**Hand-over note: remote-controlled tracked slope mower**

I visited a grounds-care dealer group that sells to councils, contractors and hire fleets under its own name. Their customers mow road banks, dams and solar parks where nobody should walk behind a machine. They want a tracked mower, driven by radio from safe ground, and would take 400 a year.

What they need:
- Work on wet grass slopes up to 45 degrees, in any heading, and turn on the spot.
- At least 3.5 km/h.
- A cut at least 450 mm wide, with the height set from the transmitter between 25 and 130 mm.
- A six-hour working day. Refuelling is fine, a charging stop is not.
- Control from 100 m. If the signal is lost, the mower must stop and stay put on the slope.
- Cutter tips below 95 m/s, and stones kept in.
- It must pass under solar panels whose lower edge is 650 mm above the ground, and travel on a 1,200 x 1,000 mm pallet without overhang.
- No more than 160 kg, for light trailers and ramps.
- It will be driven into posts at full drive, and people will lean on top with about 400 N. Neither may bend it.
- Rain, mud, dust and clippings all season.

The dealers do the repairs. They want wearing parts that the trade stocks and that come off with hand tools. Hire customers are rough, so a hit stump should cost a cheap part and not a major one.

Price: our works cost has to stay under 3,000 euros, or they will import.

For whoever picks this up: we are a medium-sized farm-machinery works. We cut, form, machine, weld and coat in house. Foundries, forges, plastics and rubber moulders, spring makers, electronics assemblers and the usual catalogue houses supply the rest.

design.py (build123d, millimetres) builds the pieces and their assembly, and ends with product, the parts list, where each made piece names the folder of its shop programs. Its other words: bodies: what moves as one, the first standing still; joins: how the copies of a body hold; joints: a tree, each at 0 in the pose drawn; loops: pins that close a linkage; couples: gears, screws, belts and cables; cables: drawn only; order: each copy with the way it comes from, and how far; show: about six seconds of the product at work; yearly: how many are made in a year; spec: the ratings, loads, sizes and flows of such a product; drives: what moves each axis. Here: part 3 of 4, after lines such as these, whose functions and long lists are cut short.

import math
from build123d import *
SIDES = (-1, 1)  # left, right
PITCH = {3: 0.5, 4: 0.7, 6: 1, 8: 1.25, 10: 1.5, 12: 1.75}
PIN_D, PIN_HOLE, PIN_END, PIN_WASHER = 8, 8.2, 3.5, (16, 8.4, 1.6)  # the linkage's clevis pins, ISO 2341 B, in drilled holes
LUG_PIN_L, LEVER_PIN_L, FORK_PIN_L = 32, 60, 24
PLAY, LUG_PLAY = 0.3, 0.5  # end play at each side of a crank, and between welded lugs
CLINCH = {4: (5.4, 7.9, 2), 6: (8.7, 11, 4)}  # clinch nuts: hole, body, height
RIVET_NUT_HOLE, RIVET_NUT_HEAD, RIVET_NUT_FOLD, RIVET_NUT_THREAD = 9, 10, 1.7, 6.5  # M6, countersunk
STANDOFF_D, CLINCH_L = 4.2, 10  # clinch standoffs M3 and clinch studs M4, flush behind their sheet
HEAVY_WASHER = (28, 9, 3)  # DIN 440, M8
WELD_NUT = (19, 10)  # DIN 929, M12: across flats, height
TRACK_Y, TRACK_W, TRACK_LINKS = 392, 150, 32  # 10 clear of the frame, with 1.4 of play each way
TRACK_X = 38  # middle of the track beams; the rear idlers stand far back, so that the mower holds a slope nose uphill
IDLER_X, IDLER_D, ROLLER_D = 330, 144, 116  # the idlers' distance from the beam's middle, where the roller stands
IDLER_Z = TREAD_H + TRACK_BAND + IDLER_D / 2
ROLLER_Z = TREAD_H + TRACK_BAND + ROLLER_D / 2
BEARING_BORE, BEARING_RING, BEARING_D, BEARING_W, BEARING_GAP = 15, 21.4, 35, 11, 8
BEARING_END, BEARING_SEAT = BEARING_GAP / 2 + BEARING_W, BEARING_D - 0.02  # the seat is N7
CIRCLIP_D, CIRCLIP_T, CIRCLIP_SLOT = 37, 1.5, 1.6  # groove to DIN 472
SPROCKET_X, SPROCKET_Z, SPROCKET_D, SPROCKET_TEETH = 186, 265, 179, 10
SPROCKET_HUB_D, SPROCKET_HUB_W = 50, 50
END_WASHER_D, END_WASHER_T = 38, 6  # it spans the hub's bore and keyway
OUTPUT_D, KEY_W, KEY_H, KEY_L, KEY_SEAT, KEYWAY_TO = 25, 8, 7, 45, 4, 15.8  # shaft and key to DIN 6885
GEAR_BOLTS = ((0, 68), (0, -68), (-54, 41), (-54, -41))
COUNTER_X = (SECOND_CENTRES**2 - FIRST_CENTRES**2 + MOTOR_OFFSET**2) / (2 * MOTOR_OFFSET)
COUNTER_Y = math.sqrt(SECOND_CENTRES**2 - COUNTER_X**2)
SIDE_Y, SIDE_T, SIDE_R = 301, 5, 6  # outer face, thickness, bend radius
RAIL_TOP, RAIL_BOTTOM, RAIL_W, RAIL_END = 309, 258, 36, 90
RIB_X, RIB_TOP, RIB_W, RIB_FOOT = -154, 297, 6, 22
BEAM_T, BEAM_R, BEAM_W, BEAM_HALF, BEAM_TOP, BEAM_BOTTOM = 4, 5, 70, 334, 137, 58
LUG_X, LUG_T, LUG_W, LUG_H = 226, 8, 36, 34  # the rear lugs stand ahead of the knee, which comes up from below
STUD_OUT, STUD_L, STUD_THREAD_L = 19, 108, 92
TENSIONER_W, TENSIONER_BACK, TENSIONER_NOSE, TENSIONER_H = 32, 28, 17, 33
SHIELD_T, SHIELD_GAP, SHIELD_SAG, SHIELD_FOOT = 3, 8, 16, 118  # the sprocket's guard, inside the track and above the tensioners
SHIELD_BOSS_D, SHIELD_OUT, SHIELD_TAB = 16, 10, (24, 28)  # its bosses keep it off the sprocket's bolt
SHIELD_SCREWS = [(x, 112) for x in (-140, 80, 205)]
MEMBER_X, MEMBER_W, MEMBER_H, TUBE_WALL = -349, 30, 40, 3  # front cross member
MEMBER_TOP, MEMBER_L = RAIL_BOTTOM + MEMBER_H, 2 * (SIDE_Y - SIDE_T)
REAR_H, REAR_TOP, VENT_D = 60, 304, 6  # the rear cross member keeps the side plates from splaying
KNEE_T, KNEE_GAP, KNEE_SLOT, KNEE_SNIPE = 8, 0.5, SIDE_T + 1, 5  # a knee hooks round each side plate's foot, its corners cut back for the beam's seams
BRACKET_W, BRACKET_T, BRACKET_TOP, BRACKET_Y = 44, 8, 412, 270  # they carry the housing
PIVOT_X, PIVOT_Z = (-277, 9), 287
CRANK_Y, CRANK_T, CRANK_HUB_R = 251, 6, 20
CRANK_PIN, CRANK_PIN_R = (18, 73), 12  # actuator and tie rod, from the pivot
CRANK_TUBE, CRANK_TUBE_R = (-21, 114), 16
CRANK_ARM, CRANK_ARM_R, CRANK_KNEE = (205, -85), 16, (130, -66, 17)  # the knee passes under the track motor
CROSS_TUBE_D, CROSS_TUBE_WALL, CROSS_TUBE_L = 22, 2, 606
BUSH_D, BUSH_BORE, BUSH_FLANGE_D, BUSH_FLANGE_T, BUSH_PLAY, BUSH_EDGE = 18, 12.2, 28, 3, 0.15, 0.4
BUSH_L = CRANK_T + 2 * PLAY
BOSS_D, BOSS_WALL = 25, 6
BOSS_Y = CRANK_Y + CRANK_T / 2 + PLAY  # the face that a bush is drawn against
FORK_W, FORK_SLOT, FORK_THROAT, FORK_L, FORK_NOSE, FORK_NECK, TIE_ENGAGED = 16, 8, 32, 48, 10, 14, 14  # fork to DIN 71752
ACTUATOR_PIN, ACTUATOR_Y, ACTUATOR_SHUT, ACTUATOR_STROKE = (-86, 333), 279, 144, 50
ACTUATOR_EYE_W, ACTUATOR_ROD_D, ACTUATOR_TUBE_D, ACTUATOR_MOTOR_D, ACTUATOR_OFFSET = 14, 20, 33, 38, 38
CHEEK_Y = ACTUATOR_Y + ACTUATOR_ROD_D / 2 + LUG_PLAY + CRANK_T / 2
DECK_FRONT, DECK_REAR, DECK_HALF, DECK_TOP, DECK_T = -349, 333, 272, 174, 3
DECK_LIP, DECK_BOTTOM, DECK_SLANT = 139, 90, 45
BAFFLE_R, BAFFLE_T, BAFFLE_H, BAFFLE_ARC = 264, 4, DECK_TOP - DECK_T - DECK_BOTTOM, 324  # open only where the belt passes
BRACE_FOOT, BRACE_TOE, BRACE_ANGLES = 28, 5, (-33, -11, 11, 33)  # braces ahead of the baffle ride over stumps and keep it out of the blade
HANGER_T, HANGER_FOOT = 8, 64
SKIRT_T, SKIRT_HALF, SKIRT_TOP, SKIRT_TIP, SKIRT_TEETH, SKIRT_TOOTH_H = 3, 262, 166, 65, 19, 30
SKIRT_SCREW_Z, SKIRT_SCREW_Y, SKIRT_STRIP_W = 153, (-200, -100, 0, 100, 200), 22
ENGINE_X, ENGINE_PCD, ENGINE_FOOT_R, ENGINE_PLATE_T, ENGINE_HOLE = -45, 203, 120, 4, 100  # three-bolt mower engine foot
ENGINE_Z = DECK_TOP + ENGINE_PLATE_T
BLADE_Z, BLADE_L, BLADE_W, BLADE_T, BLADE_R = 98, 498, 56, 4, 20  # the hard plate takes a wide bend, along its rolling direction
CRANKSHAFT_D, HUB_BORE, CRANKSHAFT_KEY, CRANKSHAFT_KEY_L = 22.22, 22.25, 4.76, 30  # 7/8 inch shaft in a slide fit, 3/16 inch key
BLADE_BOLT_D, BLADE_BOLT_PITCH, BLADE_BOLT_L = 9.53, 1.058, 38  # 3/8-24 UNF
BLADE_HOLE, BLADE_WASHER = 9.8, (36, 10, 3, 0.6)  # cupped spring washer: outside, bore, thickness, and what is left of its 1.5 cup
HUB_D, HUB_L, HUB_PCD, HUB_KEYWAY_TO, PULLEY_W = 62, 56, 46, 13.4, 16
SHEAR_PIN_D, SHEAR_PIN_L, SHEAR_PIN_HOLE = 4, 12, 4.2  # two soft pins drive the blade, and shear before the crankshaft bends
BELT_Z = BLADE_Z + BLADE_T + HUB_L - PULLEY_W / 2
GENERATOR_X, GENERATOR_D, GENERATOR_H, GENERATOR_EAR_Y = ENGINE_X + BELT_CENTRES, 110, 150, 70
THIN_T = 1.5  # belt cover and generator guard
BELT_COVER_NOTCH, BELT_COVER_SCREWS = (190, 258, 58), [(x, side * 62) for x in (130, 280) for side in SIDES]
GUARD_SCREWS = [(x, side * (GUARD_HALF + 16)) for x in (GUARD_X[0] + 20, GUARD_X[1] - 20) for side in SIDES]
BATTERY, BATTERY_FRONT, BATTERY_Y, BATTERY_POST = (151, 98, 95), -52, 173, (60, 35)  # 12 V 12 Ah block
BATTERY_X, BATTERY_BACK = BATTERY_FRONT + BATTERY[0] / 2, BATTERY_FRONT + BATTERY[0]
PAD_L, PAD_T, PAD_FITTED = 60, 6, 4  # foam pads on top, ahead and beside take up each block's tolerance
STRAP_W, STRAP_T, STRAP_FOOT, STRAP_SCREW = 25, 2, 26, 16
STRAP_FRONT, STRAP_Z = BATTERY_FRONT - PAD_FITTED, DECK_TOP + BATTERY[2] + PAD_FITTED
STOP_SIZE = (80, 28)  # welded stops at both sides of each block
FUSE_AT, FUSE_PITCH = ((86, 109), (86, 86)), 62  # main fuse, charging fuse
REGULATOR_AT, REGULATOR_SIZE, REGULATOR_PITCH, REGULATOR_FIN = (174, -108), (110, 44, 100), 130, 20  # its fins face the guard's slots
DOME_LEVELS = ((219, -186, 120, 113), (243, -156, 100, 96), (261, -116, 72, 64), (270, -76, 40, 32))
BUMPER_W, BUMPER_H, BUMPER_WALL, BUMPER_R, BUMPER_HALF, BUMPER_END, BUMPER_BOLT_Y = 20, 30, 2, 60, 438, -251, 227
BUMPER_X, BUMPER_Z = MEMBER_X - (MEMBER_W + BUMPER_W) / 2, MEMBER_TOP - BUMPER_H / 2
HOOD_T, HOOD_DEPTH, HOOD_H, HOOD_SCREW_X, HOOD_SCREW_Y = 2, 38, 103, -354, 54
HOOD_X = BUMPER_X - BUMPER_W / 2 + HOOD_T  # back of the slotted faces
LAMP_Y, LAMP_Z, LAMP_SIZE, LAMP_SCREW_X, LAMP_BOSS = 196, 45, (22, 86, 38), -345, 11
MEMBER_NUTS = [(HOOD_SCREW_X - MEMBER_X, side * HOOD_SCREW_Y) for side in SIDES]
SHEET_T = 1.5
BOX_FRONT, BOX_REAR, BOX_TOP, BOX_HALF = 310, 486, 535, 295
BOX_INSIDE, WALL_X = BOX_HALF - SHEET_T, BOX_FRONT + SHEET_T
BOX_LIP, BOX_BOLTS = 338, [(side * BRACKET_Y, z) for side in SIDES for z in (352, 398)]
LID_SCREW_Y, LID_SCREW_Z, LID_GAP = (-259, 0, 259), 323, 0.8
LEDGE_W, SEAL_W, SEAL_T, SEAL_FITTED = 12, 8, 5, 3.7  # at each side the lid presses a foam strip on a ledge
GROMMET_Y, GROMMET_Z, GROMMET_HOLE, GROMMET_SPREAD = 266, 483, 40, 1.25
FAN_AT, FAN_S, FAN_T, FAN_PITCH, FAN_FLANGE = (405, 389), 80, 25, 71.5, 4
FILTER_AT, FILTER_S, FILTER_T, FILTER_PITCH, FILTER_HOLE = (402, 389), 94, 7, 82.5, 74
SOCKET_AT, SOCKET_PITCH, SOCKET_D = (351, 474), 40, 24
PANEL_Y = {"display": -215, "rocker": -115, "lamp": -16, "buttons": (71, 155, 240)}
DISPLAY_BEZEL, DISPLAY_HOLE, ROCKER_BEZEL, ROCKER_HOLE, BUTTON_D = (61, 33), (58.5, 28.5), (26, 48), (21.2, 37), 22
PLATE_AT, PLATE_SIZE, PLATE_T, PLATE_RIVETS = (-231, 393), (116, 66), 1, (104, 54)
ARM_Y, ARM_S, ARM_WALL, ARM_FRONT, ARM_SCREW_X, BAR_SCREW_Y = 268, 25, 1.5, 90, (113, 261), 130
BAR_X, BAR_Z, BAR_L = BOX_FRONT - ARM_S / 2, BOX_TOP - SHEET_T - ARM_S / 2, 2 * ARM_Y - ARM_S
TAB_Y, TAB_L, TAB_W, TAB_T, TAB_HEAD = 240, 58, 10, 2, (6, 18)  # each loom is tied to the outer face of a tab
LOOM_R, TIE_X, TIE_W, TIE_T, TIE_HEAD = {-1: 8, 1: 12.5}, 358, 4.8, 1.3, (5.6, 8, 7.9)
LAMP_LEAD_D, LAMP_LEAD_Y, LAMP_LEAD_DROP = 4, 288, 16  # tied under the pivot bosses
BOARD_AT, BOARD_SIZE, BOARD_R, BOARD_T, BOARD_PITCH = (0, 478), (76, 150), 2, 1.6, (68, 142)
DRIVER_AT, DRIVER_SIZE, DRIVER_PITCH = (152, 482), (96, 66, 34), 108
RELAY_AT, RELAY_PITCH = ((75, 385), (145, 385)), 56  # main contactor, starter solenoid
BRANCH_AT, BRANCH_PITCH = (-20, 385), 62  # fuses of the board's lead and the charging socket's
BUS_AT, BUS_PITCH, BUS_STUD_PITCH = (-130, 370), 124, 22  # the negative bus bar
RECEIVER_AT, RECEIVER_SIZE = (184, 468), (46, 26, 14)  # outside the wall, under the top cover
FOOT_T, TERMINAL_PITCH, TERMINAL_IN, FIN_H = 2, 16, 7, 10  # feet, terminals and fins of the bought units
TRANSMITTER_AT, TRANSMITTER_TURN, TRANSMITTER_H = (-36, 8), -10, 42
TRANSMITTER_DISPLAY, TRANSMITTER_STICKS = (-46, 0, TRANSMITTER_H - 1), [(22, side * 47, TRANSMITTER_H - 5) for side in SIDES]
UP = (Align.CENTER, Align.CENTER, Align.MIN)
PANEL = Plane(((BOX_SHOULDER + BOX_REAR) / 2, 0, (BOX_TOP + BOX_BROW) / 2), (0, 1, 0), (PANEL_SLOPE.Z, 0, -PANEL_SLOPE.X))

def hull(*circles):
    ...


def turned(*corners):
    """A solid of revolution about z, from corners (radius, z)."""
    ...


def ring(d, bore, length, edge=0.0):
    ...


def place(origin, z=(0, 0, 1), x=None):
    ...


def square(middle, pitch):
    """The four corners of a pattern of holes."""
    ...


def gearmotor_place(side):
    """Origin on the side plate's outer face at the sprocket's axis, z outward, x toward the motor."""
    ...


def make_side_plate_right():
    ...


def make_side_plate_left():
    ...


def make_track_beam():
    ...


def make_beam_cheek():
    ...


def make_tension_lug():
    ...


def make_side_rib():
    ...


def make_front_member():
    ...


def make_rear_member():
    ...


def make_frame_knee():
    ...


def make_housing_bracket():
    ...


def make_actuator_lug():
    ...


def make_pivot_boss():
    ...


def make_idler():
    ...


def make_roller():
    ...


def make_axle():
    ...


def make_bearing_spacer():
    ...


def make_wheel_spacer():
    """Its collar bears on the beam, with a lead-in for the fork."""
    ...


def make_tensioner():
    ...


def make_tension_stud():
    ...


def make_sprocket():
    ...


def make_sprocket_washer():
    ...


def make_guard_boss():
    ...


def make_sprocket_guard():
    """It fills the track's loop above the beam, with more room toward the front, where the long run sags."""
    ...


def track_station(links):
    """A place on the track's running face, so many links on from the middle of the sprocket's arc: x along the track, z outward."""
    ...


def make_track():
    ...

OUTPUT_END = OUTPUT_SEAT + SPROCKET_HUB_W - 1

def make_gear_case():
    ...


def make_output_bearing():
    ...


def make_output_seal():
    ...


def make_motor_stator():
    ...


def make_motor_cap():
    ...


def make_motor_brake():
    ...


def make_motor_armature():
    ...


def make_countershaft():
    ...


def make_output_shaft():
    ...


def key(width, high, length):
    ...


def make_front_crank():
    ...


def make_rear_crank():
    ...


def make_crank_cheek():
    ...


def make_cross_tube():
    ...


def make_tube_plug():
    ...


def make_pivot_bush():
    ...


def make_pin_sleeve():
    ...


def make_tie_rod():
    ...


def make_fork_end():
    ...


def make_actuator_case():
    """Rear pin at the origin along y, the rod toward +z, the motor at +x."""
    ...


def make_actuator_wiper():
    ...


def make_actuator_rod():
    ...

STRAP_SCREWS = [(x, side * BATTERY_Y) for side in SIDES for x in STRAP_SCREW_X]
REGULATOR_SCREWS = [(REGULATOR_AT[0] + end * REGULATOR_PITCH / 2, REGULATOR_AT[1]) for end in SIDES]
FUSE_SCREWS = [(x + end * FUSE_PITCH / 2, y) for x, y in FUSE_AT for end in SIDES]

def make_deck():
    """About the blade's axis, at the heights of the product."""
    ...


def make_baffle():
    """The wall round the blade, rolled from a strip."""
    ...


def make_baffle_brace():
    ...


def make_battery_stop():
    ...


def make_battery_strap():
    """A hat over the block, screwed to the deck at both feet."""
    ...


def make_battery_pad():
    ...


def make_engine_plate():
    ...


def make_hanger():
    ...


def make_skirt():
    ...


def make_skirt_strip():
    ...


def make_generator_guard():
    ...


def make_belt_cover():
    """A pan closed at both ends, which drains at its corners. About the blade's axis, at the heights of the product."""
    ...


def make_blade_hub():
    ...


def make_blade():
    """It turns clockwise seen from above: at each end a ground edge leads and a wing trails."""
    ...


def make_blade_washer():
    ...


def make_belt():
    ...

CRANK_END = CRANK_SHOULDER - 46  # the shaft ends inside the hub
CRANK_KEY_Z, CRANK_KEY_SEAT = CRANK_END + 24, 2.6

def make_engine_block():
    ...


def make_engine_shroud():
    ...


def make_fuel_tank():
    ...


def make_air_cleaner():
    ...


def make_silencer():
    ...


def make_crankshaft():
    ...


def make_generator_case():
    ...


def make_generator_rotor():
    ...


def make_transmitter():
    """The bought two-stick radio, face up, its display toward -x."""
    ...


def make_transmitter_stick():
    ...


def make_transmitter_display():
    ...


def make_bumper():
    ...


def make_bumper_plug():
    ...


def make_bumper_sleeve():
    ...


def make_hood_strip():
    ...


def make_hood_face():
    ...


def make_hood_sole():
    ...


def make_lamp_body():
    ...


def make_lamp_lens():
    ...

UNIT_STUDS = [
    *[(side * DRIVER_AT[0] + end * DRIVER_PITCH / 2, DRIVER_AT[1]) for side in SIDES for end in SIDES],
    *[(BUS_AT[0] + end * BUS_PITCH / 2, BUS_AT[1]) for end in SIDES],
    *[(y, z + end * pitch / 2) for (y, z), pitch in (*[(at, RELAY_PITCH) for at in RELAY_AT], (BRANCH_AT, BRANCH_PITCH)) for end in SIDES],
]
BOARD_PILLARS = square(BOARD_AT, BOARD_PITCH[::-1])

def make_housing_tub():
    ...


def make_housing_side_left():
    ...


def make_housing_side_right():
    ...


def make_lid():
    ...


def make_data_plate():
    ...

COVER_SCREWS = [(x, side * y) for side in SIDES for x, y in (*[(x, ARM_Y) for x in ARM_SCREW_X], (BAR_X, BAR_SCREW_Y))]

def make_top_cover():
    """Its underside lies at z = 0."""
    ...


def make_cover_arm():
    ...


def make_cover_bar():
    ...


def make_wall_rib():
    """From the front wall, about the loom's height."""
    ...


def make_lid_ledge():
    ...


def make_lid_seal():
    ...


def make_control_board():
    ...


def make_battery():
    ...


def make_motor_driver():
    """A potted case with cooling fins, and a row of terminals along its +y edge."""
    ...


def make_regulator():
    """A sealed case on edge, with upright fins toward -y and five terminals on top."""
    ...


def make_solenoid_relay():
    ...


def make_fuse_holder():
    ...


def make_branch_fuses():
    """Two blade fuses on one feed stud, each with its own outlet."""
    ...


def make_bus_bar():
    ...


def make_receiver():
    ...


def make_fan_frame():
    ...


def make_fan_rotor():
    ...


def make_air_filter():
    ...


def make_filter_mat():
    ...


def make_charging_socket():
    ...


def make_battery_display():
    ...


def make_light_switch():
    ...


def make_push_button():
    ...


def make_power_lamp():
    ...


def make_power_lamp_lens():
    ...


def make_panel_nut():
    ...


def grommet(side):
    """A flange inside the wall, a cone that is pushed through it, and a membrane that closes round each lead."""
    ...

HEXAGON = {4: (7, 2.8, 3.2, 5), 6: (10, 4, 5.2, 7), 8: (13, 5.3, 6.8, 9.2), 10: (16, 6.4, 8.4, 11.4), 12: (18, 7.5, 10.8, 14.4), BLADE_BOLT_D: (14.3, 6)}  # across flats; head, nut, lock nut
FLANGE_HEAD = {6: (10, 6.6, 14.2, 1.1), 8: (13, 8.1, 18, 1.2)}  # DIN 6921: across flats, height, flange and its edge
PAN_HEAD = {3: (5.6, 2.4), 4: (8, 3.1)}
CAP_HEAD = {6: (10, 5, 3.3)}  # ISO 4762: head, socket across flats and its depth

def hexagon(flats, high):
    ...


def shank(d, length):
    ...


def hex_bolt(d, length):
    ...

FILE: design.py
def flange_bolt(d, length):
    flats, high, flange, edge = FLANGE_HEAD[d]
    with BuildPart() as bolt:
        add(hexagon(flats, high))
        add(turned((0, 0), (flange / 2, 0), (flange / 2, edge), (flats / 2 - 0.2, edge + 1), (0, edge + 1)))
        add(shank(d, length))
    return bolt.part


def cap_screw(d, length):
    head, flats, deep = CAP_HEAD[d]
    with BuildPart() as screw:
        add(turned((0, 0), (head / 2, 0), (head / 2, 0.9 * d), (head / 2 - 0.5, d), (0, d)))
        with BuildSketch(Plane.XY.offset(d)):
            RegularPolygon(flats / 2, 6, major_radius=False)
        extrude(amount=-deep, mode=Mode.SUBTRACT)
        add(shank(d, length))
    return screw.part


def pan_screw(d, length):
    head, high = PAN_HEAD[d]
    with BuildPart() as screw:
        add(turned((0, 0), (head / 2, 0), (head / 2, high, high / 2), (0, high)))
        with Locations((0, 0, high)):
            with PolarLocations(0, 2, angular_range=180):
                Box(head / 2, d / 5, high, mode=Mode.SUBTRACT)
        add(shank(d, length))
    return screw.part


def nut(d, locking=False):
    flats, _, high, over = HEXAGON[d]
    with BuildPart() as part:
        add(hexagon(flats, high))
        if locking:
            with Locations((0, 0, high)):
                Cone(0.47 * flats, 0.4 * flats, over - high, align=UP)
        Cylinder(d / 2, over, align=UP, mode=Mode.SUBTRACT)
    return part.part


def clinch_nut(d):
    hole, body, high = CLINCH[d]
    return turned((d / 2, -0.9), (hole / 2, -0.9), (hole / 2, 0), (body / 2, 0), (body / 2, high), (d / 2, high))


def rivet_nut(wall):
    """As set in a tube: its head flush, its neck folded behind the wall."""
    body, head, thread = RIVET_NUT_HOLE / 2, RIVET_NUT_HEAD / 2, -wall - RIVET_NUT_FOLD
    return turned((3.6, 0), (head, 0), (body, body - head), (body, -wall), (6, -wall), (6, thread), (body, thread), (body, thread - RIVET_NUT_THREAD), (3, thread - RIVET_NUT_THREAD), (3, thread), (3.6, thread))


def cable_tie(*circles):
    """Drawn tight round circles (x, y, radius), with its head on top of the first."""
    x, y, radius = circles[0]
    with BuildPart() as tie:
        with BuildSketch():
            add(hull(*[(*c[:2], c[2] + TIE_T) for c in circles]))
            add(hull(*circles), mode=Mode.SUBTRACT)
        extrude(amount=TIE_W / 2, both=True)
        with Locations((x + radius + 0.2, y)):
            Box(*TIE_HEAD, align=(Align.MIN, Align.CENTER, Align.CENTER))
    return tie.part


def loom_tie(side):
    """Round a loom and its tab, whose outer face lies at x = 0."""
    return cable_tie((LOOM_R[side], 0, LOOM_R[side]), (0.5 - TAB_T, TAB_W / 2 - 0.5, 0.71), (0.5 - TAB_T, 0.5 - TAB_W / 2, 0.71))


def make_lead_tie():
    """Round a pivot boss, with an eye across it for the lamp's lead."""
    with BuildPart() as tie:
        with Locations((0, 0, -TIE_W / 2)):
            add(ring(BOSS_D + 2 * TIE_T, BOSS_D, TIE_W))
        with Locations((BOSS_D / 2 + 0.2, 0)):
            Box(*TIE_HEAD, align=(Align.MIN, Align.CENTER, Align.CENTER))
        with Locations(place((-TIE_W / 2, -LAMP_LEAD_DROP, 0), (1, 0, 0))):
            add(ring(LAMP_LEAD_D + 2 * TIE_T, LAMP_LEAD_D, TIE_W))
    return tie.part


def make_standoff():
    return ring(STANDOFF_D, 3, CLINCH_L)


def make_clinch_stud():
    return turned((0, 0), (2, 0), (2, CLINCH_L - 0.5), (1.5, CLINCH_L), (0, CLINCH_L))


def make_shear_pin():
    with BuildPart() as pin:
        Cylinder(SHEAR_PIN_D / 2, SHEAR_PIN_L, align=UP)
        chamfer(pin.edges().filter_by(GeomType.CIRCLE), 0.4)
    return pin.part


def make_weld_nut():
    with BuildPart() as part:
        add(hexagon(*WELD_NUT))
        Cylinder(12 / 2, WELD_NUT[1], align=UP, mode=Mode.SUBTRACT)
    return part.part


def clevis_pin(length):
    with BuildPart() as pin:
        add(turned((0, 3), (6, 3), (7, 2), (7, 0), (PIN_D / 2, 0), (PIN_D / 2, 2 - length), (PIN_D / 2 - 0.8, -length), (0, -length)))
        with Locations((0, 0, PIN_END - length)):
            Cylinder(1, 2 * PIN_D, rotation=(0, 90, 0), mode=Mode.SUBTRACT)
    return pin.part


def make_split_pin():
    """ISO 1234, 2 x 16, along x through the middle of its clevis pin, with its legs opened."""
    wire, seat = 0.7, PIN_D / 2
    with BuildPart() as pin:
        with BuildSketch():
            with Locations((seat + 2, 0)):
                Circle(1.8)
                Circle(1.8 - wire, mode=Mode.SUBTRACT)
            Rectangle(PIN_D + 1.6, 2 * wire)
            for side in SIDES:
                with Locations(Pos(-seat - 0.6, 0) * Rot(0, 0, 180 - side * 55)):
                    Rectangle(7, wire, align=(Align.MIN, Align.CENTER))
        extrude(amount=0.65, both=True)
    return pin.part


def make_blind_rivet():
    back = -PLATE_T - SHEET_T
    return turned((1, 1.3), (2.4, 1), (3.35, 0.45), (3.35, 0), (1.6, 0), (1.6, back), (2.3, back), (2.3, back - 1.6), (1.7, back - 3.2), (1, back - 3.2))


def make_circlip():
    with BuildPart() as clip:
        with BuildSketch():
            Circle(CIRCLIP_D / 2)
            with Locations((0, -0.7)):
                Circle(CIRCLIP_D / 2 - 2.7, mode=Mode.SUBTRACT)
            with Locations((0, -15.2)):
                Rectangle(16, 3)
                Rectangle(6.8, 8, mode=Mode.SUBTRACT)
                with GridLocations(11.6, 0, 2, 1):
                    Circle(1, mode=Mode.SUBTRACT)
        extrude(amount=CIRCLIP_T)
    return clip.part


# ---------------------------------------------------------------- where the copies stand

def upright(x, y, z):
    """For a flat piece that stands along the machine: its x is the product's, its y points up."""
    return place((x, y, z), (0, -1, 0))


def across(x, y, z, way):
    """Its z points along y, that way."""
    return place((x, y, z), (0, way, 0))


def along(x, y, z, way):
    """Its z points along x, that way."""
    return place((x, y, z), (way, 0, 0))


def on_wall(y, z, turn=0):
    """Inside the housing's front wall; before the turn its x points to the right and its y up."""
    return along(WALL_X, y, z, 1) * Rot(0, 0, turn)


def up_by(places, *heights):
    return [at * Pos(0, 0, z) for at in places for z in heights]


def behind(places, depth):
    """Facing the other way, depth below each place: where a screw's nut sits."""
    return [at * Pos(0, 0, -depth) * Rot(180, 0, 0) for at in places]


WHEEL_SPOTS = [(side, x, z) for x, z in ((TRACK_X - IDLER_X, IDLER_Z), (TRACK_X + IDLER_X, IDLER_Z), (TRACK_X, ROLLER_Z)) for side in SIDES]
WHEELS = [across(x, side * TRACK_Y, z, side) for side, x, z in WHEEL_SPOTS]
BEARINGS = up_by(WHEELS, -BEARING_END, BEARING_GAP / 2)
WHEEL_ENDS = [at * Rot(turn, 0, 0) * Pos(0, 0, BEARING_END) for at in WHEELS for turn in (180, 0)]
FLANKS = [(side, end, face) for end in SIDES for side in SIDES for face in SIDES]  # each beam's two faces, at both ends
TENSIONERS = [place((TRACK_X + end * IDLER_X, side * TRACK_Y + face * BEAM_W / 2, IDLER_Z), (0, face, 0), (end, 0, 0)) for side, end, face in FLANKS]
LUGS = [place((TRACK_X + end * LUG_X, side * TRACK_Y + face * BEAM_W / 2, IDLER_Z), (end, 0, 0), (0, face, 0)) for side, end, face in FLANKS]
STUDS = [at * place((-TENSIONER_BACK, 0, STUD_OUT), (-1, 0, 0)) for at in TENSIONERS]
TENSION_NUTS = [at * Pos(STUD_OUT, 0, 0) * Rot(turn, 0, 0) * Pos(0, 0, LUG_T / 2) for at in LUGS for turn in (0, 180)]
ROLLER_WASHERS = [across(TRACK_X, side * TRACK_Y + face * BEAM_W / 2, ROLLER_Z, face) for side in SIDES for face in SIDES]
AXLE_BOLTS = up_by(TENSIONERS, BEAM_T) + up_by(ROLLER_WASHERS, 1.5)
GEARMOTORS = [gearmotor_place(side) for side in SIDES]
GEAR_BOLT_PLACES = behind([at * Pos(*bolt) for at in GEARMOTORS for bolt in GEAR_BOLTS], SIDE_T)
TOOTH_WAY = track_station(0).z_axis.direction  # a tooth stands in the track's pocket here
SPROCKETS = [place((SPROCKET_X, side * TRACK_Y, SPROCKET_Z), (0, side, 0), (TOOTH_WAY.X, 0, TOOTH_WAY.Y)) for side in SIDES]
SPROCKET_WASHERS = up_by(SPROCKETS, SPROCKET_HUB_W / 2)
SHIELD_BOSSES = [across(x, side * (TRACK_Y + BEAM_W / 2), z, side) for side in SIDES for x, z in SHIELD_SCREWS]
SHIELD_BOLTS = up_by(SHIELD_BOSSES, SHIELD_OUT + SHIELD_T)

PIVOTS = [(x, side) for x in PIVOT_X for side in SIDES]
HANGER_Z, PIN_Z = PIVOT_Z + CRANK_ARM[1], PIVOT_Z + CRANK_PIN[1]
PIN_X = [x + CRANK_PIN[0] for x in PIVOT_X]
BUSHES = [across(x + dx, side * BOSS_Y, PIVOT_Z + dz, -side) for dx, dz in ((0, 0), CRANK_ARM) for x, side in PIVOTS]
BUSH_TOPS = up_by(BUSHES, BUSH_L + BUSH_FLANGE_T)
HANGER_NUTS = behind(BUSHES[4:], HANGER_T)
TUBE_ENDS = [across(PIVOT_X[0] + CRANK_TUBE[0], side * CROSS_TUBE_L / 2, PIVOT_Z + CRANK_TUBE[1], side) for side in SIDES]
PIVOT_BOLTS = [across(x, side * SIDE_Y, PIVOT_Z, side) for x, side in PIVOTS]
ACTUATOR_WAY = Vector(PIN_X[0] - ACTUATOR_PIN[0], 0, PIN_Z - ACTUATOR_PIN[1])
ACTUATOR_OUT = ACTUATOR_WAY.length - ACTUATOR_SHUT
ACTUATORS = [place((ACTUATOR_PIN[0], side * ACTUATOR_Y, ACTUATOR_PIN[1]), tuple(ACTUATOR_WAY.normalized()), (ACTUATOR_WAY.Z, 0, -ACTUATOR_WAY.X)) for side in SIDES]
LUG_OUT = ACTUATOR_EYE_W / 2 + LUG_PLAY + SIDE_T

LUG_PINS = [across(ACTUATOR_PIN[0], side * (ACTUATOR_Y + LUG_OUT), ACTUATOR_PIN[1], side) for side in SIDES]
LEVER_PINS = [across(PIN_X[0], side * (CHEEK_Y + CRANK_T / 2), PIN_Z, side) for side in SIDES]
FORK_PINS = [across(PIN_X[1], side * (CRANK_Y + FORK_W / 2), PIN_Z, side) for side in SIDES]
PIN_SLEEVES = [across(PIN_X[0], side * (CRANK_Y + FORK_W / 2 + LUG_PLAY), PIN_Z, side) for side in SIDES]
PIN_WASHERS = behind(LUG_PINS, 2 * LUG_OUT) + behind(LEVER_PINS, CHEEK_Y + CRANK_T / 2 - CRANK_Y + FORK_W / 2) + behind(FORK_PINS, FORK_W)
SPLIT_PINS = [at for pins, length in ((LUG_PINS, LUG_PIN_L), (LEVER_PINS, LEVER_PIN_L), (FORK_PINS, FORK_PIN_L)) for at in up_by(pins, PIN_END - length)]
FORKS = [place((x, side * CRANK_Y, PIN_Z), (way, 0, 0), (0, 0, 1)) for side in SIDES for x, way in zip(PIN_X, (1, -1))]

ENGINE = Pos(ENGINE_X, 0, ENGINE_Z)
ENGINE_BOLTS = behind([ENGINE * Rot(0, 0, 120 * k) * Pos(ENGINE_PCD / 2, 0) for k in range(3)], ENGINE_PLATE_T + DECK_T)
GENERATOR = Pos(GENERATOR_X, 0, DECK_TOP)
GENERATOR_BOLTS = behind([GENERATOR * Pos(0, side * GENERATOR_EAR_Y) for side in SIDES], DECK_T)
BLADE = Pos(ENGINE_X, 0, BLADE_Z)
BLADE_BOLT = behind([BLADE], BLADE_WASHER[2] + BLADE_WASHER[3])[0]
BRACES = [Pos(ENGINE_X, 0, DECK_BOTTOM) * Rot(0, 0, 180 + angle) * upright(BAFFLE_R + BAFFLE_T, 0, 0) for angle in BRACE_ANGLES]
DECK_LIPS = [place((x, 0, SKIRT_SCREW_Z), (way, 0, 0), (0, way, 0)) for x, way in ((DECK_FRONT, -1), (DECK_REAR, 1))]
SKIRT_SCREWS = [at * Pos(y, 0) for at in DECK_LIPS for y in SKIRT_SCREW_Y]
SKIRT_NUTS = behind(SKIRT_SCREWS, 2 * DECK_T + SKIRT_T)
GUARD_SCREW_PLACES = [Pos(x, y, DECK_TOP + THIN_T) for x, y in GUARD_SCREWS]
BELT_COVER_SCREW_PLACES = behind([Pos(ENGINE_X + x, y, DECK_TOP) for x, y in BELT_COVER_SCREWS], DECK_T + THIN_T)
STRAP_SCREW_PLACES = [Pos(x, y, DECK_TOP + STRAP_T) for x, y in STRAP_SCREWS]
REGULATOR_SCREW_PLACES, FUSE_SCREW_PLACES = ([Pos(x, y, DECK_TOP + FOOT_T) for x, y in screws] for screws in (REGULATOR_SCREWS, FUSE_SCREWS))
DECK_NUTS = behind(GUARD_SCREW_PLACES + BELT_COVER_SCREW_PLACES, THIN_T + DECK_T) + behind(STRAP_SCREW_PLACES, STRAP_T + DECK_T) + behind(REGULATOR_SCREW_PLACES, FOOT_T + DECK_T)
FUSE_NUTS = behind(FUSE_SCREW_PLACES, FOOT_T + DECK_T)
BATTERIES = [Pos(BATTERY_X, side * BATTERY_Y, DECK_TOP) for side in SIDES]
BATTERY_STOPS = [upright(BATTERY_X, side * (BATTERY_Y + out), DECK_TOP) for side in SIDES for out in (-(BATTERY[1] + DECK_T) / 2, (BATTERY[1] + DECK_T) / 2 + PAD_FITTED)]
BATTERY_PADS = [at for side in SIDES for at in (  # under the strap, inside its front leg, and on the outer stop
    Pos(BATTERY_X, side * BATTERY_Y, STRAP_Z), place((STRAP_FRONT, side * BATTERY_Y, DECK_TOP + BATTERY[2] / 2), (-1, 0, 0), (0, 0, 1)),
    across(BATTERY_X, side * (BATTERY_Y + BATTERY[1] / 2 + PAD_FITTED), DECK_TOP + STOP_SIZE[1] - STRAP_W / 2, side))]
FUSES = [Pos(*at, DECK_TOP) for at in FUSE_AT]
REGULATOR = Pos(*REGULATOR_AT, DECK_TOP)
TRANSMITTER = Pos(*TRANSMITTER_AT, ENGINE_Z + DOME_LEVELS[-1][0]) * Rot(0, 0, TRANSMITTER_TURN)

BUMPER_BOLTS = [along(BUMPER_X - BUMPER_W / 2, side * BUMPER_BOLT_Y, BUMPER_Z, -1) for side in SIDES]
BUMPER_PLUGS = [along(BUMPER_END, side * BUMPER_HALF, BUMPER_Z, 1) for side in SIDES]
MEMBER_NUT_PLACES = [Pos(MEMBER_X + x, y, MEMBER_TOP) for x, y in MEMBER_NUTS]
LAMPS = [Pos(LAMP_SCREW_X, side * LAMP_Y, MEMBER_TOP + HOOD_T) for side in SIDES]
LAMP_SCREWS = behind(LAMPS, HOOD_T + TUBE_WALL)
FRONT_SCREWS = [Pos(HOOD_SCREW_X, side * HOOD_SCREW_Y, MEMBER_TOP + HOOD_T) for side in SIDES]

HOUSING_WASHERS = [on_wall(*at) for at in BOX_BOLTS]
HOUSING_BOLTS = up_by(HOUSING_WASHERS, HEAVY_WASHER[2])
LID_SCREWS = [along(BOX_REAR, y, LID_SCREW_Z, 1) for y in LID_SCREW_Y]
COVER_SCREW_PLACES = [Pos(x, y, BOX_TOP + SHEET_T) for x, y in COVER_SCREWS]
COVER_NUTS = [Pos(x, y, BOX_TOP - SHEET_T * (x == BAR_X)) for x, y in COVER_SCREWS]
LOOM_TIES = {side: place((TIE_X, side * TAB_Y, GROMMET_Z), (1, 0, 0), (0, side, 0)) for side in SIDES}
WALL_STUDS, STANDOFFS = (up_by([on_wall(*at) for at in spots], -SHEET_T) for spots in (UNIT_STUDS, BOARD_PILLARS))
UNIT_NUTS = up_by(WALL_STUDS, SHEET_T + FOOT_T)
BOARD = on_wall(*BOARD_AT, 90) * Pos(0, 0, CLINCH_L - SHEET_T)
BOARD_SCREWS = up_by(STANDOFFS, CLINCH_L + BOARD_T)
DRIVERS = [on_wall(side * DRIVER_AT[0], DRIVER_AT[1], 180) for side in SIDES]
RELAYS = [on_wall(*at, 90) for at in RELAY_AT]
BRANCH, BUS = on_wall(*BRANCH_AT, 90), on_wall(*BUS_AT)
FILTER = across(FILTER_AT[0], -BOX_HALF, FILTER_AT[1], -1)
FAN = across(FAN_AT[0], BOX_INSIDE, FAN_AT[1], -1)
FAN_SCREWS = [across(x, BOX_HALF, z, 1) for x, z in square(FAN_AT, FAN_PITCH)]
FILTER_SCREWS = [across(x, -BOX_HALF - FILTER_T, z, -1) for x, z in square(FILTER_AT, FILTER_PITCH)]
SOCKET_SCREWS = [across(SOCKET_AT[0] + end * SOCKET_PITCH / 2, -BOX_HALF - 3, SOCKET_AT[1], -1) for end in SIDES]
WALL_NUTS = behind(FAN_SCREWS, SHEET_T + FAN_T) + behind(FILTER_SCREWS, SHEET_T + FILTER_T) + behind(SOCKET_SCREWS, SHEET_T + 3)
ON_PANEL = lambda y: PANEL.location * Pos(y, 0)
ROUND_DEVICES = [ON_PANEL(y) for y in (PANEL_Y["lamp"], *PANEL_Y["buttons"])]
RIVETS = [along(BOX_REAR + PLATE_T, y, z, 1) for y, z in square(PLATE_AT, PLATE_RIVETS)]


def copies(places, part):
    return [at * part for at in places]


if __name__ == "__main__":
    m6x12, m6x16, m8x16, m8x20 = flange_bolt(6, 12), flange_bolt(6, 16), flange_bolt(8, 16), flange_bolt(8, 20)
    assembly = Compound(children=[
        Pos(0, -SIDE_Y, 0) * make_side_plate_left(),  # Side plate left-1
        Pos(0, SIDE_Y, 0) * make_side_plate_right(),  # Side plate right-1
        Pos(MEMBER_X, 0, MEMBER_TOP - MEMBER_H / 2) * make_front_member(),  # Front member-1
        Pos(BOX_FRONT - MEMBER_W / 2, 0, REAR_TOP - REAR_H / 2) * make_rear_member(),  # Rear member-1
        *copies([place((BOX_FRONT - MEMBER_W - KNEE_T / 2, side * MEMBER_L / 2, 0), (-side, 0, 0), (0, -side, 0)) for side in SIDES], make_frame_knee()),  # Frame knee
        *copies([along(BOX_FRONT - BRACKET_T / 2, side * BRACKET_Y, 0, 1) for side in SIDES], make_housing_bracket()),  # Housing bracket
        *copies(MEMBER_NUT_PLACES, rivet_nut(TUBE_WALL)),  # Front nut
        *copies([Pos(TRACK_X, side * TRACK_Y, 0) * Rot(0, 0, 90 - side * 90) for side in SIDES], make_track_beam()),  # Track beam
        *copies([upright(TRACK_X, side * (TRACK_Y - (BEAM_W - BEAM_T) / 2), 0) for side in SIDES], make_beam_cheek()),  # Beam cheek
        *copies(LUGS, make_tension_lug()),  # Tension lug
        *copies([place((RIB_X, side * SIDE_Y, BEAM_TOP), (side, 0, 0), (0, side, 0)) for side in SIDES], make_side_rib()),  # Side rib
        *copies([upright(ACTUATOR_PIN[0], side * ACTUATOR_Y + face * (LUG_OUT - SIDE_T / 2), RAIL_TOP) for side in SIDES for face in SIDES], make_actuator_lug()),  # Actuator lug
        *copies([across(x, side * BOSS_Y, PIVOT_Z, side) for x, side in PIVOTS], make_pivot_boss()),  # Pivot boss
        *copies(WHEELS[:4], make_idler()),  # Idler
        *copies(WHEELS[4:], make_roller()),  # Roller
        *copies(BEARINGS, ring(BEARING_D, BEARING_RING + 0.2, BEARING_W)),  # Bearing outer ring
        *copies(BEARINGS, ring(BEARING_RING, BEARING_BORE, BEARING_W)),  # Bearing inner ring
        *copies(WHEEL_ENDS, make_circlip()),  # Circlip
        *copies(up_by(WHEELS, -BEARING_GAP / 2), make_bearing_spacer()),  # Bearing spacer
        *copies(WHEEL_ENDS, make_wheel_spacer()),  # Wheel spacer
        *copies(WHEELS, make_axle()),  # Axle
        *copies(TENSIONERS, make_tensioner()),  # Tensioner
        *copies(STUDS, make_tension_stud()),  # Tension stud
        *copies(TENSION_NUTS, nut(10)),  # Tension nut
        *copies(ROLLER_WASHERS, ring(40, 8.4, 1.5)),  # Roller washer
        *copies(AXLE_BOLTS, m8x20),  # Axle bolt
        *copies(GEARMOTORS, make_gear_case()),  # Gear case
        *copies(GEARMOTORS, make_output_bearing()),  # Gearbox bearing
        *copies(GEARMOTORS, make_output_seal()),  # Gearbox seal
        *copies(GEARMOTORS, make_motor_stator()),  # Motor stator
        *copies(GEARMOTORS, make_motor_cap()),  # Motor end shield
        *copies(GEARMOTORS, make_motor_brake()),  # Motor brake
        *copies(GEARMOTORS, make_motor_armature()),  # Motor armature
        *copies([at * Pos(COUNTER_X, COUNTER_Y) for at in GEARMOTORS], make_countershaft()),  # Gearbox countershaft
        *copies(up_by(SPROCKETS, SIDE_Y - TRACK_Y), make_output_shaft()),  # Gearbox output shaft
        *copies(GEAR_BOLT_PLACES, m8x20),  # Gearmotor bolt
        *copies([at * Pos(OUTPUT_D / 2 - KEY_SEAT, 0) for at in SPROCKETS], key(KEY_W, KEY_H, KEY_L)),  # Sprocket key
        *copies(SPROCKETS, make_sprocket()),  # Sprocket
        *copies(SPROCKET_WASHERS, make_sprocket_washer()),  # Sprocket washer
        *copies(up_by(SPROCKET_WASHERS, END_WASHER_T), m8x20),  # Sprocket bolt
        *copies([upright(0, side * TRACK_Y, 0) for side in SIDES], make_track()),  # Track
        *copies(SHIELD_BOSSES, make_guard_boss()),  # Guard boss
        *copies([upright(0, side * (TRACK_Y + BEAM_W / 2 + SHIELD_OUT + SHIELD_T / 2), 0) for side in SIDES], make_sprocket_guard()),  # Sprocket guard
        *copies(SHIELD_BOLTS, m6x12),  # Sprocket guard screw
        *copies([upright(PIVOT_X[0], side * CRANK_Y, PIVOT_Z) for side in SIDES], make_front_crank()),  # Front crank
        *copies([upright(PIVOT_X[0], side * CHEEK_Y, PIVOT_Z) for side in SIDES], make_crank_cheek()),  # Crank cheek
        behind(TUBE_ENDS, 0)[0] * make_cross_tube(),  # Cross tube-1
        *copies(TUBE_ENDS, make_tube_plug()),  # Tube plug
        *copies([upright(PIVOT_X[1], side * CRANK_Y, PIVOT_Z) for side in SIDES], make_rear_crank()),  # Rear crank
        *copies(BUSHES, make_pivot_bush()),  # Pivot bush
        *copies(PIVOT_BOLTS, hex_bolt(12, 70)),  # Pivot bolt
        *copies(BUSH_TOPS[:4], nut(12, True)),  # Pivot nut
        *copies(BUSH_TOPS[4:], hex_bolt(12, 30)),  # Hanger bolt
        *copies(HANGER_NUTS, make_weld_nut()),  # Hanger nut
        *copies(ACTUATORS, make_actuator_case()),  # Actuator case
        *copies(ACTUATORS, make_actuator_wiper()),  # Actuator wiper
        *copies(up_by(ACTUATORS, ACTUATOR_WAY.length), make_actuator_rod()),  # Actuator rod
        *copies(FORKS, make_fork_end()),  # Fork end
        *copies(up_by(FORKS[::2], FORK_L - TIE_ENGAGED), make_tie_rod()),  # Tie rod
        *copies(up_by(FORKS, FORK_L), nut(8)),  # Tie rod nut
        *copies(LUG_PINS, clevis_pin(LUG_PIN_L)),  # Actuator pin
        *copies(LEVER_PINS, clevis_pin(LEVER_PIN_L)),  # Lever pin
        *copies(PIN_SLEEVES, make_pin_sleeve()),  # Pin sleeve
        *copies(FORK_PINS, clevis_pin(FORK_PIN_L)),  # Fork pin
        *copies(PIN_WASHERS, ring(*PIN_WASHER)),  # Pin washer
        *copies(SPLIT_PINS, make_split_pin()),  # Split pin
        Pos(ENGINE_X, 0, 0) * make_deck(),  # Deck-1
        Pos(ENGINE_X, 0, DECK_BOTTOM) * Rot(0, 0, 180 - BAFFLE_ARC / 2) * make_baffle(),  # Baffle-1
        *copies(BRACES, make_baffle_brace()),  # Baffle brace
        Pos(ENGINE_X, 0, DECK_TOP) * make_engine_plate(),  # Engine plate-1
        *copies([upright(x + CRANK_ARM[0], side * (BOSS_Y + HANGER_T / 2), HANGER_Z) for x, side in PIVOTS], make_hanger()),  # Hanger
        *copies(up_by(DECK_LIPS, -DECK_T - SKIRT_T / 2), make_skirt()),  # Skirt
        *copies(up_by(DECK_LIPS, -1.5 * DECK_T - SKIRT_T), make_skirt_strip()),  # Skirt strip
        *copies(SKIRT_SCREWS, m6x16),  # Skirt screw
        *copies(SKIRT_NUTS, clinch_nut(6)),  # Skirt nut
        *copies(DECK_NUTS, clinch_nut(6)),  # Deck nut
        ENGINE * make_engine_block(),  # Engine block-1
        ENGINE * make_engine_shroud(),  # Engine shroud-1
        ENGINE * make_fuel_tank(),  # Fuel tank-1
        ENGINE * make_air_cleaner(),  # Air cleaner-1
        ENGINE * make_silencer(),  # Silencer-1
        ENGINE * make_crankshaft(),  # Crankshaft-1
        *copies(ENGINE_BOLTS, m8x20),  # Engine bolt
        ENGINE * Rot(0, 0, 90) * Pos(CRANKSHAFT_D / 2 - CRANK_KEY_SEAT, 0, CRANK_KEY_Z) * key(CRANKSHAFT_KEY, CRANKSHAFT_KEY, CRANKSHAFT_KEY_L),  # Crankshaft key-1
        BLADE * Pos(0, 0, BLADE_T) * Rot(0, 0, 90) * make_blade_hub(),  # Blade hub-1
        BLADE * make_blade(),  # Blade-1
        *copies(behind([BLADE], 0), make_blade_washer()),  # Blade washer
        BLADE_BOLT * hex_bolt(BLADE_BOLT_D, BLADE_BOLT_L),  # Blade bolt-1
        *copies([BLADE * Pos(end * HUB_PCD / 2, 0) for end in SIDES], make_shear_pin()),  # Shear pin
        GENERATOR * make_generator_case(),  # Generator stator-1
        GENERATOR * make_generator_rotor(),  # Generator rotor-1
        *copies(GENERATOR_BOLTS, m8x16),  # Generator bolt
        Pos(ENGINE_X, 0, BELT_Z) * make_belt(),  # Generator belt-1
        Pos(ENGINE_X, 0, 0) * make_belt_cover(),  # Belt cover-1
        *copies(BELT_COVER_SCREW_PLACES, m6x12),  # Belt cover screw
        Location() * make_generator_guard(),  # Generator guard-1
        *copies(GUARD_SCREW_PLACES, m6x12),  # Guard screw
        *copies(BATTERY_STOPS, make_battery_stop()),  # Battery stop
        *copies(BATTERIES, make_battery()),  # Battery
        *copies([Pos(0, side * BATTERY_Y, 0) for side in SIDES], make_battery_strap()),  # Battery strap
        *copies(BATTERY_PADS, make_battery_pad()),  # Battery pad
        *copies(STRAP_SCREW_PLACES, m6x12),  # Strap screw
        FUSES[0] * make_fuse_holder(),  # Main fuse-1
        FUSES[1] * make_fuse_holder(),  # Charging fuse-1
        *copies(FUSE_NUTS, clinch_nut(4)),  # Fuse nut
        *copies(FUSE_SCREW_PLACES, pan_screw(4, 8)),  # Fuse screw
        REGULATOR * make_regulator(),  # Charge regulator-1
        *copies(REGULATOR_SCREW_PLACES, m6x12),  # Regulator screw
        TRANSMITTER * make_transmitter(),  # Transmitter-1
        TRANSMITTER * Pos(*TRANSMITTER_DISPLAY) * make_transmitter_display(),  # Transmitter display-1
        *copies([TRANSMITTER * Pos(*at) for at in TRANSMITTER_STICKS], make_transmitter_stick()),  # Transmitter stick
        Pos(BUMPER_X, 0, BUMPER_Z) * make_bumper(),  # Bumper-1
        *copies(BUMPER_PLUGS, make_bumper_plug()),  # Bumper plug
        *copies(behind(BUMPER_BOLTS, BUMPER_WALL), make_bumper_sleeve()),  # Bumper sleeve
        *copies(BUMPER_BOLTS, hex_bolt(8, 65)),  # Bumper bolt
        *copies(behind(BUMPER_BOLTS, BUMPER_W + MEMBER_W), nut(8, True)),  # Bumper nut
        Pos(HOOD_X, 0, MEMBER_TOP) * make_hood_strip(),  # Hood strip-1
        *copies([place((HOOD_X - HOOD_T / 2, 0, MEMBER_TOP), (side, 0, 0), (0, side, 0)) for side in SIDES], make_hood_face()),  # Hood face
        *copies([Pos(HOOD_X, side * LAMP_Y, MEMBER_TOP) for side in SIDES], make_hood_sole()),  # Hood sole
        *copies(LAMPS, make_lamp_body()),  # Lamp
        *copies(LAMPS, make_lamp_lens()),  # Lamp lens
        *copies(FRONT_SCREWS, m6x16),  # Front screw
        *copies(LAMP_SCREWS, cap_screw(6, 16)),  # Lamp screw
        *copies([upright(x, side * LAMP_LEAD_Y, PIVOT_Z) for x, side in PIVOTS], make_lead_tie()),  # Lead tie
        Location() * make_housing_tub(),  # Housing tub-1
        upright(0, SHEET_T / 2 - BOX_HALF, 0) * make_housing_side_left(),  # Housing side left-1
        upright(0, BOX_HALF - SHEET_T / 2, 0) * make_housing_side_right(),  # Housing side right-1
        *copies([Pos(0, side * (BOX_INSIDE - LEDGE_W / 2), 0) for side in SIDES], make_lid_ledge()),  # Lid ledge
        *copies([Pos(0, side * (BOX_INSIDE - SEAL_W / 2), 0) for side in SIDES], make_lid_seal()),  # Lid seal
        *copies([upright(WALL_X, side * (TAB_Y - TAB_T / 2), GROMMET_Z) for side in SIDES], make_wall_rib()),  # Wall rib
        LOOM_TIES[-1] * loom_tie(-1),  # Loom tie left-1
        LOOM_TIES[1] * loom_tie(1),  # Loom tie right-1
        *copies([Pos(0, side * ARM_Y, BOX_TOP - ARM_S / 2) for side in SIDES], make_cover_arm()),  # Cover arm
        Pos(BAR_X, 0, BAR_Z) * make_cover_bar(),  # Cover bar-1
        *copies(COVER_NUTS, rivet_nut(ARM_WALL)),  # Cover nut
        *copies(behind(LID_SCREWS, 2 * SHEET_T), clinch_nut(6)),  # Clinch nut
        *copies(WALL_STUDS, make_clinch_stud()),  # Wall stud
        *copies(HOUSING_WASHERS, ring(*HEAVY_WASHER)),  # Housing washer
        *copies(HOUSING_BOLTS, m8x16),  # Housing bolt
        on_wall(-GROMMET_Y, GROMMET_Z) * grommet(-1),  # Grommet left-1
        on_wall(GROMMET_Y, GROMMET_Z) * grommet(1),  # Grommet right-1
        *copies(STANDOFFS, make_standoff()),  # Standoff
        BOARD * make_control_board(),  # Control board-1
        *copies(BOARD_SCREWS, pan_screw(3, 6)),  # Board screw
        *copies(DRIVERS, make_motor_driver()),  # Motor driver
        *copies(RELAYS, make_solenoid_relay()),  # Solenoid relay
        BRANCH * make_branch_fuses(),  # Branch fuses-1
        BUS * make_bus_bar(),  # Bus bar-1
        *copies(UNIT_NUTS, nut(4, True)),  # Unit nut
        along(BOX_FRONT, *RECEIVER_AT, -1) * make_receiver(),  # Receiver-1
        FAN * make_fan_frame(),  # Fan frame-1
        FAN * make_fan_rotor(),  # Fan rotor-1
        FILTER * make_air_filter(),  # Inlet filter-1
        FILTER * make_filter_mat(),  # Filter mat-1
        across(SOCKET_AT[0], -BOX_HALF, SOCKET_AT[1], -1) * make_charging_socket(),  # Charging socket-1
        *copies(FAN_SCREWS, pan_screw(4, 35)),  # Fan screw
        *copies(SOCKET_SCREWS, pan_screw(4, 12)),  # Wall screw
        *copies(FILTER_SCREWS, pan_screw(4, 16)),  # Filter screw
        *copies(WALL_NUTS, nut(4, True)),  # Wall nut
        Location() * make_lid(),  # Lid-1
        *copies(LID_SCREWS, m6x12),  # Lid screw
        ON_PANEL(PANEL_Y["display"]) * make_battery_display(),  # Battery display-1
        ON_PANEL(PANEL_Y["rocker"]) * make_light_switch(),  # Light switch-1
        ROUND_DEVICES[0] * make_power_lamp(),  # Power lamp-1
        ROUND_DEVICES[0] * make_power_lamp_lens(),  # Power lamp lens-1
        ROUND_DEVICES[1] * make_push_button(),  # Power button-1
        ROUND_DEVICES[2] * make_push_button(),  # Start button-1
        ROUND_DEVICES[3] * make_push_button(),  # Stop button-1
        *copies(behind(ROUND_DEVICES, SHEET_T), make_panel_nut()),  # Panel nut
        along(BOX_REAR, *PLATE_AT, 1) * make_data_plate(),  # Data plate-1
        *copies(RIVETS, make_blind_rivet()),  # Blind rivet
        Pos(0, 0, BOX_TOP) * make_top_cover(),  # Top cover-1
        *copies(COVER_SCREW_PLACES, m6x16),  # Cover screw
    ])


# ---------------------------------------------------------------- the product

BLUE, BLACK, ZINC, YELLOW_ZINC = "#1438c4 paint", "black paint", "zinc steel", "#c9b070 zinc steel"
S235, S355, DC01 = "mild steel S235", "structural steel S355", "steel DC01"

MADE = {  # material, finish
    **dict.fromkeys(("Side plate left", "Side plate right", "Rear member", "Frame knee", "Track beam", "Beam cheek", "Baffle", "Baffle brace"), (S355, BLUE)),
    **dict.fromkeys(("Front member", "Housing bracket", "Tension lug", "Side rib", "Actuator lug", "Pivot boss", "Guard boss", "Rear crank", "Deck", "Engine plate", "Hanger", "Battery stop", "Cover arm", "Cover bar"), (S235, BLUE)),
    **dict.fromkeys(("Generator guard", "Belt cover", "Hood strip", "Hood face", "Hood sole", "Housing tub", "Housing side left", "Housing side right", "Wall rib", "Lid ledge", "Lid", "Top cover"), (DC01, BLUE)),
    **dict.fromkeys(("Front crank", "Crank cheek", "Cross tube", "Bumper"), (S235, BLACK)),
    **dict.fromkeys(("Tensioner", "Tension stud"), (S235, "#2a2826 zinc steel")),
    **dict.fromkeys(("Idler", "Roller"), ("cast iron", BLACK)), "Sprocket": ("ductile iron", BLACK),
    **dict.fromkeys(("Bearing spacer", "Wheel spacer", "Tie rod", "Skirt strip", "Bumper sleeve", "Pin sleeve", "Sprocket washer"), (S235, ZINC)),
    "Axle": ("steel C45", ZINC), "Blade hub": ("steel C45", ZINC), "Battery strap": (DC01, ZINC), "Pivot bush": ("phosphor bronze", "bronze"),
    "Blade": ("wear steel 450 HB", BLACK),  # tough boron steel, hard as sold
    "Skirt": ("rubber", "black rubber"), "Data plate": ("aluminium 5052-H32", "aluminium"), "Sprocket guard": ("aluminium 5052-H32", BLACK), "Control board": ("FR4", "green"),
}


def thread(d, start, end, male=False, pitch=None):
    return {"male": male, "d": d, "pitch": pitch or PITCH[d], "from": list(start), "to": list(end)}


def unit(name, finish, grams, material="steel", threads=None):
    return {"bought": name, "finish": finish, "material": material, "grams": grams, **({"threads": threads} if threads else {})}


def flanged(d, length, grams):
    return unit(f"hex flange bolt M{d} x {length}, class 8.8, zinc plated, DIN 6921", ZINC, grams, "steel, class 8.8", [thread(d, (0, 0, -2 * PITCH[d]), (0, 0, -length), True)])


GEARMOTOR = "DC motor 24 V 700 W 2000 rpm with 18:1 gearbox and 8 N m spring-applied brake"
ACTUATOR = "electric linear actuator 24 V, 1500 N, 6 mm/s, stroke 50, 144 long when shut, eyes 8, with limit switches"
PETROL = "single cylinder petrol engine 224 cc, vertical shaft, 4.8 kW, 24 V electric start, tank 1.2 L"
DYNAMO = "permanent-magnet generator 28 V 1500 W with pulley SPZ 63"
RADIO, LED, FAN_UNIT = "2.4 GHz radio transmitter, 8 channels", "LED work lamp 24 V 18 W with bracket", "axial fan 80 x 80 x 25, 24 V, 64 m3/h"
BALL_BEARING = "sealed ball bearing 6202-2RS, 15 x 35 x 11"
FILTER_UNIT = "fan filter guard 92 mm with a G3 mat"
SIGNAL = "signal lamp 22 mm, LED, 24 V, green"
BARREL = [thread(BUTTON_D, (0, 0, 0), (0, 0, -16), True, 1)]
BOUGHT = {
    "Track": unit("rubber crawler track 150 x 60 x 32 with steel cores and cords", "#1c1c1e rubber", 9070, "rubber"),
    "Bearing outer ring": unit(BALL_BEARING, "steel", 32, "bearing steel"), "Bearing inner ring": unit(BALL_BEARING, "steel", 13, "bearing steel"),
    "Tube plug": unit("ribbed end plug for round tube 22 x 2", "black rubber", 3, "rubber"), "Bumper plug": unit("ribbed end plug for tube 30 x 20 x 2", "black rubber", 5, "rubber"),
    "Circlip": unit("bore circlip DIN 472 35 x 1.5, groove 37 x 1.6", "blackened spring steel", 3.3, "spring steel"),
    "Gear case": unit(GEARMOTOR, "aluminium", 1300, "aluminium", [thread(8, (*at, 0), (*at, 22)) for at in GEAR_BOLTS]),
    "Gearbox bearing": unit(GEARMOTOR, "steel", 116), "Gearbox seal": unit(GEARMOTOR, "black rubber", 14, "rubber NBR"),
    "Motor stator": unit(GEARMOTOR, BLACK, 1900), "Motor end shield": unit(GEARMOTOR, "aluminium", 220, "aluminium"), "Motor brake": unit(GEARMOTOR, ZINC, 1400),
    "Motor armature": unit(GEARMOTOR, "copper", 1700), "Gearbox countershaft": unit(GEARMOTOR, "steel", 260),
    "Gearbox output shaft": unit(GEARMOTOR, "steel", 950, threads=[thread(8, (0, 0, OUTPUT_END), (0, 0, OUTPUT_END - 22))]),
    "Sprocket key": unit("parallel key DIN 6885 A 8 x 7 x 45", "steel", 19), "Crankshaft key": unit("parallel key 3/16 x 3/16 inch x 30", "steel", 5),
    "Roller washer": unit("large or penny washer M8, 40 x 1.5, zinc steel", ZINC, 14),
    "Housing washer": unit("heavy washer DIN 440 R, M8, 28 x 3", ZINC, 13),
    "Actuator case": unit(ACTUATOR, "aluminium", 700, "aluminium and zinc"), "Actuator rod": unit(ACTUATOR, "chrome", 200, "stainless steel"), "Actuator wiper": unit(ACTUATOR, "black plastic", 5, "PA6"),
    "Fork end": unit("clevis fork DIN 71752 G 8 x 32", YELLOW_ZINC, 55, threads=[thread(8, (0, 0, FORK_L), (0, 0, FORK_THROAT))]),
    **{name: unit(f"clevis pin ISO 2341 B 8 x {length}, zinc plated", ZINC, round(3.5 + 0.39 * length)) for name, length in (("Actuator pin", LUG_PIN_L), ("Lever pin", LEVER_PIN_L), ("Fork pin", FORK_PIN_L))},
    "Split pin": {**unit("opened split pin ISO 1234 2 x 16, zinc plated", ZINC, 0.4, "mild steel"), "flexible": True},
    "Hanger nut": unit("hexagon weld nut DIN 929 M12, unplated", BLUE, 14, "mild steel", [thread(12, (0, 0, 0), (0, 0, WELD_NUT[1]))]),
    "Engine block": unit(PETROL, "#77797c paint", 9000, "aluminium", [thread(8, (p.X, p.Y, 0), (p.X, p.Y, 18)) for p in (Vector(ENGINE_PCD / 2, 0).rotate(Axis.Z, 120 * k) for k in range(3))]),
    "Engine shroud": unit(PETROL, "#232426 plastic", 1100, "PP"), "Fuel tank": unit(PETROL, "black plastic", 500, "HDPE"), "Air cleaner": unit(PETROL, "black plastic", 400, "PP"),
    "Silencer": unit(PETROL, BLACK, 1100), "Crankshaft": unit(PETROL, "steel", 4400, threads=[thread(BLADE_BOLT_D, (0, 0, CRANK_END), (0, 0, CRANK_END + BLADE_BOLT_L), pitch=BLADE_BOLT_PITCH)]),
    "Blade bolt": unit("hexagon bolt 3/8-24 UNF x 1 1/2, grade 8", ZINC, 28, threads=[thread(BLADE_BOLT_D, (0, 0, 0), (0, 0, -BLADE_BOLT_L), True, BLADE_BOLT_PITCH)]),
    "Blade washer": unit("cupped spring washer for a mower blade, 10 x 36 x 3", "blackened spring steel", 22, "spring steel"),
    "Generator stator": unit(DYNAMO, BLACK, 3600, threads=[thread(8, (0, side * GENERATOR_EAR_Y, 0), (0, side * GENERATOR_EAR_Y, 16)) for side in SIDES]), "Generator rotor": unit(DYNAMO, "steel", 1900),
    "Generator belt": {**unit("cogged wedge belt XPZ 662, 9.7 x 8", "black rubber", 43, "rubber"), "flexible": True},
    "Transmitter": unit(RADIO, "white plastic", 480, "ABS"), "Transmitter display": unit(RADIO, "dark grey plastic", 20, "glass"), "Transmitter stick": unit(RADIO, "dark grey plastic", 15, "ABS"),
    "Lamp": unit(LED, BLACK, 170, "aluminium", [thread(6, (0, 0, 0), (0, 0, LAMP_BOSS))]), "Lamp lens": unit(LED, "white plastic", 10, "PC"),
    "Battery": unit("sealed lead-acid traction battery 12 V 12 Ah with screw terminals, 151 x 98 x 95", "dark grey plastic", 4000, "ABS"),
    "Battery pad": unit("self-adhesive EPDM foam pad 60 x 25 x 6", "black rubber", 2, "foam"), "Lid seal": unit("self-adhesive EPDM foam strip 8 x 5, cut to length", "black rubber", 2, "foam"),
    **dict.fromkeys(("Loom tie left", "Loom tie right"), {**unit("black UV-stable tie strap, 4.8 wide, cut to length", "black plastic", 1.5, "PA6"), "flexible": True}),
    "Lead tie": {**unit("black UV-stable tie strap, 4.8 wide, with an eye for a lead of 4", "black plastic", 1.5, "PA6"), "flexible": True},
    "Motor driver": unit("DC motor driver, H-bridge 24 V 40 A, 80 A peak", "aluminium", 260, "aluminium"),
    "Solenoid relay": unit("solenoid relay 24 V 150 A, continuous duty", YELLOW_ZINC, 220), "Main fuse": unit("MIDI fuse 100 A in its holder", "black plastic", 45, "PA6"),
    "Charging fuse": unit("MIDI fuse 60 A in its holder", "black plastic", 45, "PA6"), "Branch fuses": unit("two-way fuse block with blade fuses 15 A and 7.5 A", "black plastic", 50, "PA6"),
    "Bus bar": unit("insulated bus bar 150 A with five studs M6", "black plastic", 110, "PA6 and tinned brass"),
    "Charge regulator": unit("sealed three-phase MOSFET rectifier and charge regulator, 27.6 V 55 A", "aluminium", 800, "aluminium"),
    "Receiver": unit("waterproof 2.4 GHz radio receiver 5 V, 8 channels, with failsafe and two aerials", "black plastic", 15, "ABS"),
    "Fan frame": unit(FAN_UNIT, "black plastic", 44, "PBT-GF30"), "Fan rotor": unit(FAN_UNIT, "black plastic", 30, "PBT-GF30"),
    "Inlet filter": unit(FILTER_UNIT, "black plastic", 30, "ABS"), "Filter mat": unit(FILTER_UNIT, "#141414 foam", 1, "foam"),
    "Charging socket": unit("charging socket 24 V 5 A with cap", "black plastic", 22, "PA6"),
